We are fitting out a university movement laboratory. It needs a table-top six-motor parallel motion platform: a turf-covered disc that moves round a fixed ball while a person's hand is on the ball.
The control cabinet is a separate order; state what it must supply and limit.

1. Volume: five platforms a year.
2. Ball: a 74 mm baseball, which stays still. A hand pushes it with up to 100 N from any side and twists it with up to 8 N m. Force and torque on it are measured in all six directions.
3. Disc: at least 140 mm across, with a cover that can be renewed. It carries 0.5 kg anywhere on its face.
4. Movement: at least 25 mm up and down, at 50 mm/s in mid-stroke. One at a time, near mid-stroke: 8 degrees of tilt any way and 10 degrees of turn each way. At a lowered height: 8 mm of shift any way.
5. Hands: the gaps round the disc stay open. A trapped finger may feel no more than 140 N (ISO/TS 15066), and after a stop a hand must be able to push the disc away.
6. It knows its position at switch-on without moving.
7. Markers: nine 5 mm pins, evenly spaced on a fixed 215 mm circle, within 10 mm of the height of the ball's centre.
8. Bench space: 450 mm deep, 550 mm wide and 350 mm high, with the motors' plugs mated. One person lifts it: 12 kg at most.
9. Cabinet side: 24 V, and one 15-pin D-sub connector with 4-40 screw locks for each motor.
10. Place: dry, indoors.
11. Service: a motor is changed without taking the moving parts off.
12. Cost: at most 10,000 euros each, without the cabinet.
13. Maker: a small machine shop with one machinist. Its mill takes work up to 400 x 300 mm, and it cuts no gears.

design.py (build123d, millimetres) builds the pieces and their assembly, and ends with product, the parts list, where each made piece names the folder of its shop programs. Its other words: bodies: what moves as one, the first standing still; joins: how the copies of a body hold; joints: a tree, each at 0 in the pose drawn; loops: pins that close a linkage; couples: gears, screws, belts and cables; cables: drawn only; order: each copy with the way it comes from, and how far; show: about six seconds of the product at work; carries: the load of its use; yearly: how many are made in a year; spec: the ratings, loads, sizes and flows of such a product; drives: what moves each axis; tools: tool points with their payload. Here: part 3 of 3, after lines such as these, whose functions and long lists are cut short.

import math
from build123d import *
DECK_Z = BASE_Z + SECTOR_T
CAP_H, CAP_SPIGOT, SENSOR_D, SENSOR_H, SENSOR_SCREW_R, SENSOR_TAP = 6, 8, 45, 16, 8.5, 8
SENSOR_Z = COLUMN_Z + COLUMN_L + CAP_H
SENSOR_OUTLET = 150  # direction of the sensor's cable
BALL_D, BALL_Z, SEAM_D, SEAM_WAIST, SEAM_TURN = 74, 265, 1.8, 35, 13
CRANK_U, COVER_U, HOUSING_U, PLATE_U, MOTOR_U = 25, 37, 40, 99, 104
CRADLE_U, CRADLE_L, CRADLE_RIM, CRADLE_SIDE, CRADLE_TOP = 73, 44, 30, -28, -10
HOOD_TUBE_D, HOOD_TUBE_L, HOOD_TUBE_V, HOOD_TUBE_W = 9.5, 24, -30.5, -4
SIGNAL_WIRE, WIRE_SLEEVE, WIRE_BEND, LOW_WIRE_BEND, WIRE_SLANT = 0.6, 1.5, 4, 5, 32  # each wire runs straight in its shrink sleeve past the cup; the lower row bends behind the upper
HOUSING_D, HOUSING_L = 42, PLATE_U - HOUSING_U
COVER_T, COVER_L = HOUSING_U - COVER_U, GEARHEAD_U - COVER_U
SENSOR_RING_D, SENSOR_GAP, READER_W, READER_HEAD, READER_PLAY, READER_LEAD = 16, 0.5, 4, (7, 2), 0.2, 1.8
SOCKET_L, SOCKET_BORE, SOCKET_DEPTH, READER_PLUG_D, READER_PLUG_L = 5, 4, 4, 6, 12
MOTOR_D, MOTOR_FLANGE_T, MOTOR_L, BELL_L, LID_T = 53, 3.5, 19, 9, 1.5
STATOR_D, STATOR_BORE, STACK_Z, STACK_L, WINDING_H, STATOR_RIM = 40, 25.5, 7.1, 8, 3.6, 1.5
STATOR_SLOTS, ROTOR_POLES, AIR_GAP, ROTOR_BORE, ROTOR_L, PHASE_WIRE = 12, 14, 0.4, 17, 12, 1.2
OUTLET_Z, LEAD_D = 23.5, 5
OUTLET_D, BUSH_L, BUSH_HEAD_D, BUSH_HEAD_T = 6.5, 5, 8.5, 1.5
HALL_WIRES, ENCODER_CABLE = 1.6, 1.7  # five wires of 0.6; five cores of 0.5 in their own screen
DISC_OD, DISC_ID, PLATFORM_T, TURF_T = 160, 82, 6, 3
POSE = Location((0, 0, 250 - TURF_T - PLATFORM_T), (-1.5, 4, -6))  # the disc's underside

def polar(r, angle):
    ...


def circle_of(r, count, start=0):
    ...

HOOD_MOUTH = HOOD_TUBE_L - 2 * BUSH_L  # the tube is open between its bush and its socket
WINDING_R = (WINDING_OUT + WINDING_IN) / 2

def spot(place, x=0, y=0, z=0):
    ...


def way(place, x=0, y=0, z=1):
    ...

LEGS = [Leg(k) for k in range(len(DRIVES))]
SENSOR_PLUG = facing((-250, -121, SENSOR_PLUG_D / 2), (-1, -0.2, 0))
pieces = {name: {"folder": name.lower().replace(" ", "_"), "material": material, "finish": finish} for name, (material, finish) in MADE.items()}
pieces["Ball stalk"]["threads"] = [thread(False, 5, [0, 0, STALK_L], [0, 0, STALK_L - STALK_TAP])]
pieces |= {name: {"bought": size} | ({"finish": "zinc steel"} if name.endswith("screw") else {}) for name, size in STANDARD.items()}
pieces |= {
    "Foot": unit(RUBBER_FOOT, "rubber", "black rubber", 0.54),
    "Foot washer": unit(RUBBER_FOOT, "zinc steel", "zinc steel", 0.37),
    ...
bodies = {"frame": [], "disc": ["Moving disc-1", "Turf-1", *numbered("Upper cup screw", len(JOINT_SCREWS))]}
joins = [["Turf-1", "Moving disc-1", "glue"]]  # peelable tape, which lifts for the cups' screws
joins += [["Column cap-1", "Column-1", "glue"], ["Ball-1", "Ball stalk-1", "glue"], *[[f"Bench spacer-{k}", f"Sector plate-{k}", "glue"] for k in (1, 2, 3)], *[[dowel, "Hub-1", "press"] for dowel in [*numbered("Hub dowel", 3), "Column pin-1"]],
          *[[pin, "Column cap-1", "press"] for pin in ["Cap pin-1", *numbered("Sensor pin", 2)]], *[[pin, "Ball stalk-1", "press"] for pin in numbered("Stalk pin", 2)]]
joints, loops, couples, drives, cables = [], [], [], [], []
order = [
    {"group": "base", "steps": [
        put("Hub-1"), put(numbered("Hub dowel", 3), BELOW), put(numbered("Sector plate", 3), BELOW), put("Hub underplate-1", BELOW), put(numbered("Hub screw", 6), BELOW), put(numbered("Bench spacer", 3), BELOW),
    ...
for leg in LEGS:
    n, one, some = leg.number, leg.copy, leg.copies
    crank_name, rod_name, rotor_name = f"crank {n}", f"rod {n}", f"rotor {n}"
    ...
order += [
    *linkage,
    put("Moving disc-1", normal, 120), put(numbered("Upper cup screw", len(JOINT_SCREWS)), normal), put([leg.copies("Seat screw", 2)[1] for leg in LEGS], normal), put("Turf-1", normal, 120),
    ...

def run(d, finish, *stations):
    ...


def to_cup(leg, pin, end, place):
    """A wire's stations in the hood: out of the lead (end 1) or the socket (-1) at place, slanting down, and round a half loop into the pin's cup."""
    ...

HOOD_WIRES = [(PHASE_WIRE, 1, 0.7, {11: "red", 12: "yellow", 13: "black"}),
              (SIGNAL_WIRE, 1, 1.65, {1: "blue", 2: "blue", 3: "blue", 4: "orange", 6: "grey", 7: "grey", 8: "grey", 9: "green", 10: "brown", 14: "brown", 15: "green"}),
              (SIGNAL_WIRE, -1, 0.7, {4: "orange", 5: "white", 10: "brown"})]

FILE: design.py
# The controller stands in its own cabinet. Its rails:
#   24 V, 4 A: fused 100 W supply -> relay of the latching stop button -> six three-phase drivers.
#     Each limits itself to 0.6 A and trips above 550 rpm, whatever the controller asks.
#     When the relay drops (button, fault of any axis, loss of supply), its break contacts part each motor from its driver and short its phases.
#     From full speed a crank then stands within 3 degrees: 10 ms for the relay, and a time constant of 6 ms with 2 ohms of winding.
#     The shorted phases only damp: the disc sinks to its pads at about 10 degrees of crank a second, and a hand can push it away.
#   5 V, 1 A: converter ahead of that relay -> Hall sensors, encoders, crank sensors and force sensor; it stays on in a stop.
#   At the drivers' limit the disc closes on a finger at ball or ring with 30 N, and with about 66 N in poses beyond the controller's limits.
#     At one point of its bore it lifts 42 N at mid stroke and at most 75 N near the top.
#     Its whole face lifts 93 N at mid stroke and 148 N at the top, where nothing stands over it; a rod then carries 26 N.
#   The six rotors hold 0.03 J at full speed, which adds 55 N for a moment to a finger of 75 N/mm.
#   The currents measure the load on the disc to about 10 N (20 N is 0.06 A or more), and the ball's sensor carries what the disc presses against the ball.
#     The controller compares the two and drops the relay when the disc itself presses with 20 N; a hand's push on the ball alone does not drop it.
# Each drive's DA-15 plug: 11-13 phases U V W from its driver; 1-3 Hall sensors to that driver; 4 +5 V; 5 crank sensor to its input;
#   6-8 encoder A, B and index to its counter; 10, 14 ground; 9, 15 screens. Encoder and crank sensor check each other.
# The white lead is a screened sleeve of 4 mm bore. The motor's flying leads and the encoder's screened cable run through it unbroken to the plug.
# The force sensor's grey cable carries 5 V and RS-485 to its M8 plug. There is no holding brake and no fan.
for leg in LEGS:
    def along(*stations):
        return [(leg.at(*point), leg.toward(*heading)) for point, heading in stations]

    outlet, crown, mouth = MOTOR_U + OUTLET_Z, MOTOR_U + STACK_Z + STACK_L + WINDING_H, -MOTOR_D / 2 + BUSH_L
    tube_end, reader_u = HOOD_TUBE_L / 2 + BUSH_HEAD_T, COVER_U + COVER_T / 2
    cables += [
        run(LEAD_D, "#f1ead8 plastic", *along(
            ((outlet, mouth, 0), (0, -1, 0)), ((outlet, -27, 0), (0, -1, 0)), ((outlet - 15.5, -42.5, -2), (-1, 0, -0.1)), ((outlet - 29, -36.5, -3.3), (-1, 0.9, -0.1)),
            ((CRADLE_U + tube_end - 1.5, HOOD_TUBE_V, HOOD_TUBE_W), (-1, 0, 0)), ((CRADLE_U + HOOD_MOUTH / 2, HOOD_TUBE_V, HOOD_TUBE_W), (-1, 0, 0)))),
        *[run(PHASE_WIRE, f"{colour} plastic", *along(((crown, *polar(-WINDING_R, 8 * k)), (1, -0.4, 0)), ((outlet + du, mouth, dw), (0, -1, 0))))
          for k, (du, dw), colour in zip((-1, 0, 1), ((-0.7, 1.2), (-1.4, 0), (-0.7, -1.2)), ("red", "yellow", "black"))],
        run(HALL_WIRES, "blue plastic", *along(((crown + 2, 1, WINDING_R), (0, -1, 0)), ((crown + 2.4, -12, 8.5), (0.1, -0.7, -0.7)), ((outlet + 0.75, mouth, 0.9), (0.3, -1, -0.3)))),
        run(ENCODER_CABLE, "grey plastic", *along(((outlet + 0.5, -16, -0.5), (0, -1, 0)), ((outlet + 0.7, mouth, -0.85), (0, -1, 0)))),
        *[run(d, f"{colour} plastic", *along(*to_cup(leg, pin, end, place))) for d, end, ring, wires in HOOD_WIRES
          for (pin, colour), place in zip(wires.items(), circle_of(ring, len(wires), 240 - WIRE_SLANT))],
        run(READER_LEAD, "#f1ead8 plastic", *along(
            ((reader_u, 0, -HOUSING_D / 2 - READER_HEAD[1]), (0, 0, -1)), ((reader_u, -6, -29), (0, -1, 0)), ((reader_u, -18, -28), (0, -1, 0.25)), ((reader_u + 1, HOOD_TUBE_V, -12), (0.2, -0.1, 1)),
            ((CRADLE_U - tube_end - READER_PLUG_L, HOOD_TUBE_V, HOOD_TUBE_W), (1, 0, 0)))),
    ]
cables.append(run(
    2.5, "#6b6560 plastic",
    ((*polar(SENSOR_D / 2 + 4, SENSOR_OUTLET), SENSOR_Z + SENSOR_H / 2 - 1), (*polar(1, SENSOR_OUTLET), 0)), ((-37, 3, 186), (0, -0.7, -1)), ((-22, -23, 173), (0.7, -0.7, -0.2)),
    ((0, -33, 170), (1, 0, 0)), ((25, -24, 172), (0.8, 0.6, 0.1)), ((35, 2, 177), (-0.1, 1, 0)), ((21, 17, 166), (-0.4, 0, -1)), ((19, 0, 134), (0, -0.4, -1)),
    ((15, -12, 107), (-0.3, -0.4, -1)), ((3, -19, 90), (-0.7, -0.1, -0.7)), ((-13, -15, 74), (-0.7, 0.4, -0.7)), ((-35, -5, 55), (-0.8, 0.1, -0.6)),
    ((-62, -10, 33), (-0.8, -0.4, -0.5)), ((-104, -52, DECK_Z + 2), (-0.6, -0.8, 0)), ((-138, -97, DECK_Z + 1.5), (-0.62, -0.78, 0)), ((-172, -113, DECK_Z + 1.5), (-1, -0.1, 0)),
    ((-225, -116, 3), (-1, -0.15, -0.05)), (SENSOR_PLUG.position, way(SENSOR_PLUG))))


def move(height, shift=(0, 0), turn=(0, 0, 0), seconds=0.7):
    pose = Location((*shift, POSE.position.Z + height), turn)
    return {"move": {f"crank {leg.number}": round(leg.solve(pose) - leg.lift, 1) for leg in LEGS}, "seconds": seconds}


product = {
    "name": "Six-motor parallel motion platform",
    "yearly": 5,
    "pieces": pieces,
    "bodies": bodies,
    "joins": joins,
    "joints": joints,
    "loops": loops,
    "couples": couples,
    "drives": drives,
    "tools": [{"on": "Moving disc-1", "at": list(spot(POSE, z=PLATFORM_T)), "payload_kg": 0.5}],
    "carries": [{"on": ["Turf-1"], "newtons": 5}],
    "cables": cables,
    "order": order,
    "show": [move(7), move(-20, seconds=0.9), move(-5, turn=(9, 0, 0)), move(-5, turn=(0, 9, 0)), move(-5, turn=(-9, 0, 0)), move(-5, turn=(0, -9, 0)),
             move(-5, turn=(0, 0, 12)), move(-5, turn=(0, 0, -12)), move(-10, shift=(8, 0), seconds=0.5), move(-10, shift=(0, 8), seconds=0.5),
             {"move": {f"crank {leg.number}": 0 for leg in LEGS}, "seconds": 0.6}],
    "spec": {"grams": 9500, "volts": 24,
             "loads": [{"on": "Ball-1", "newtons": 100, "way": [1, 0, 0], "at": [0, 0, BALL_Z]}]},  # a hand on the ball
}
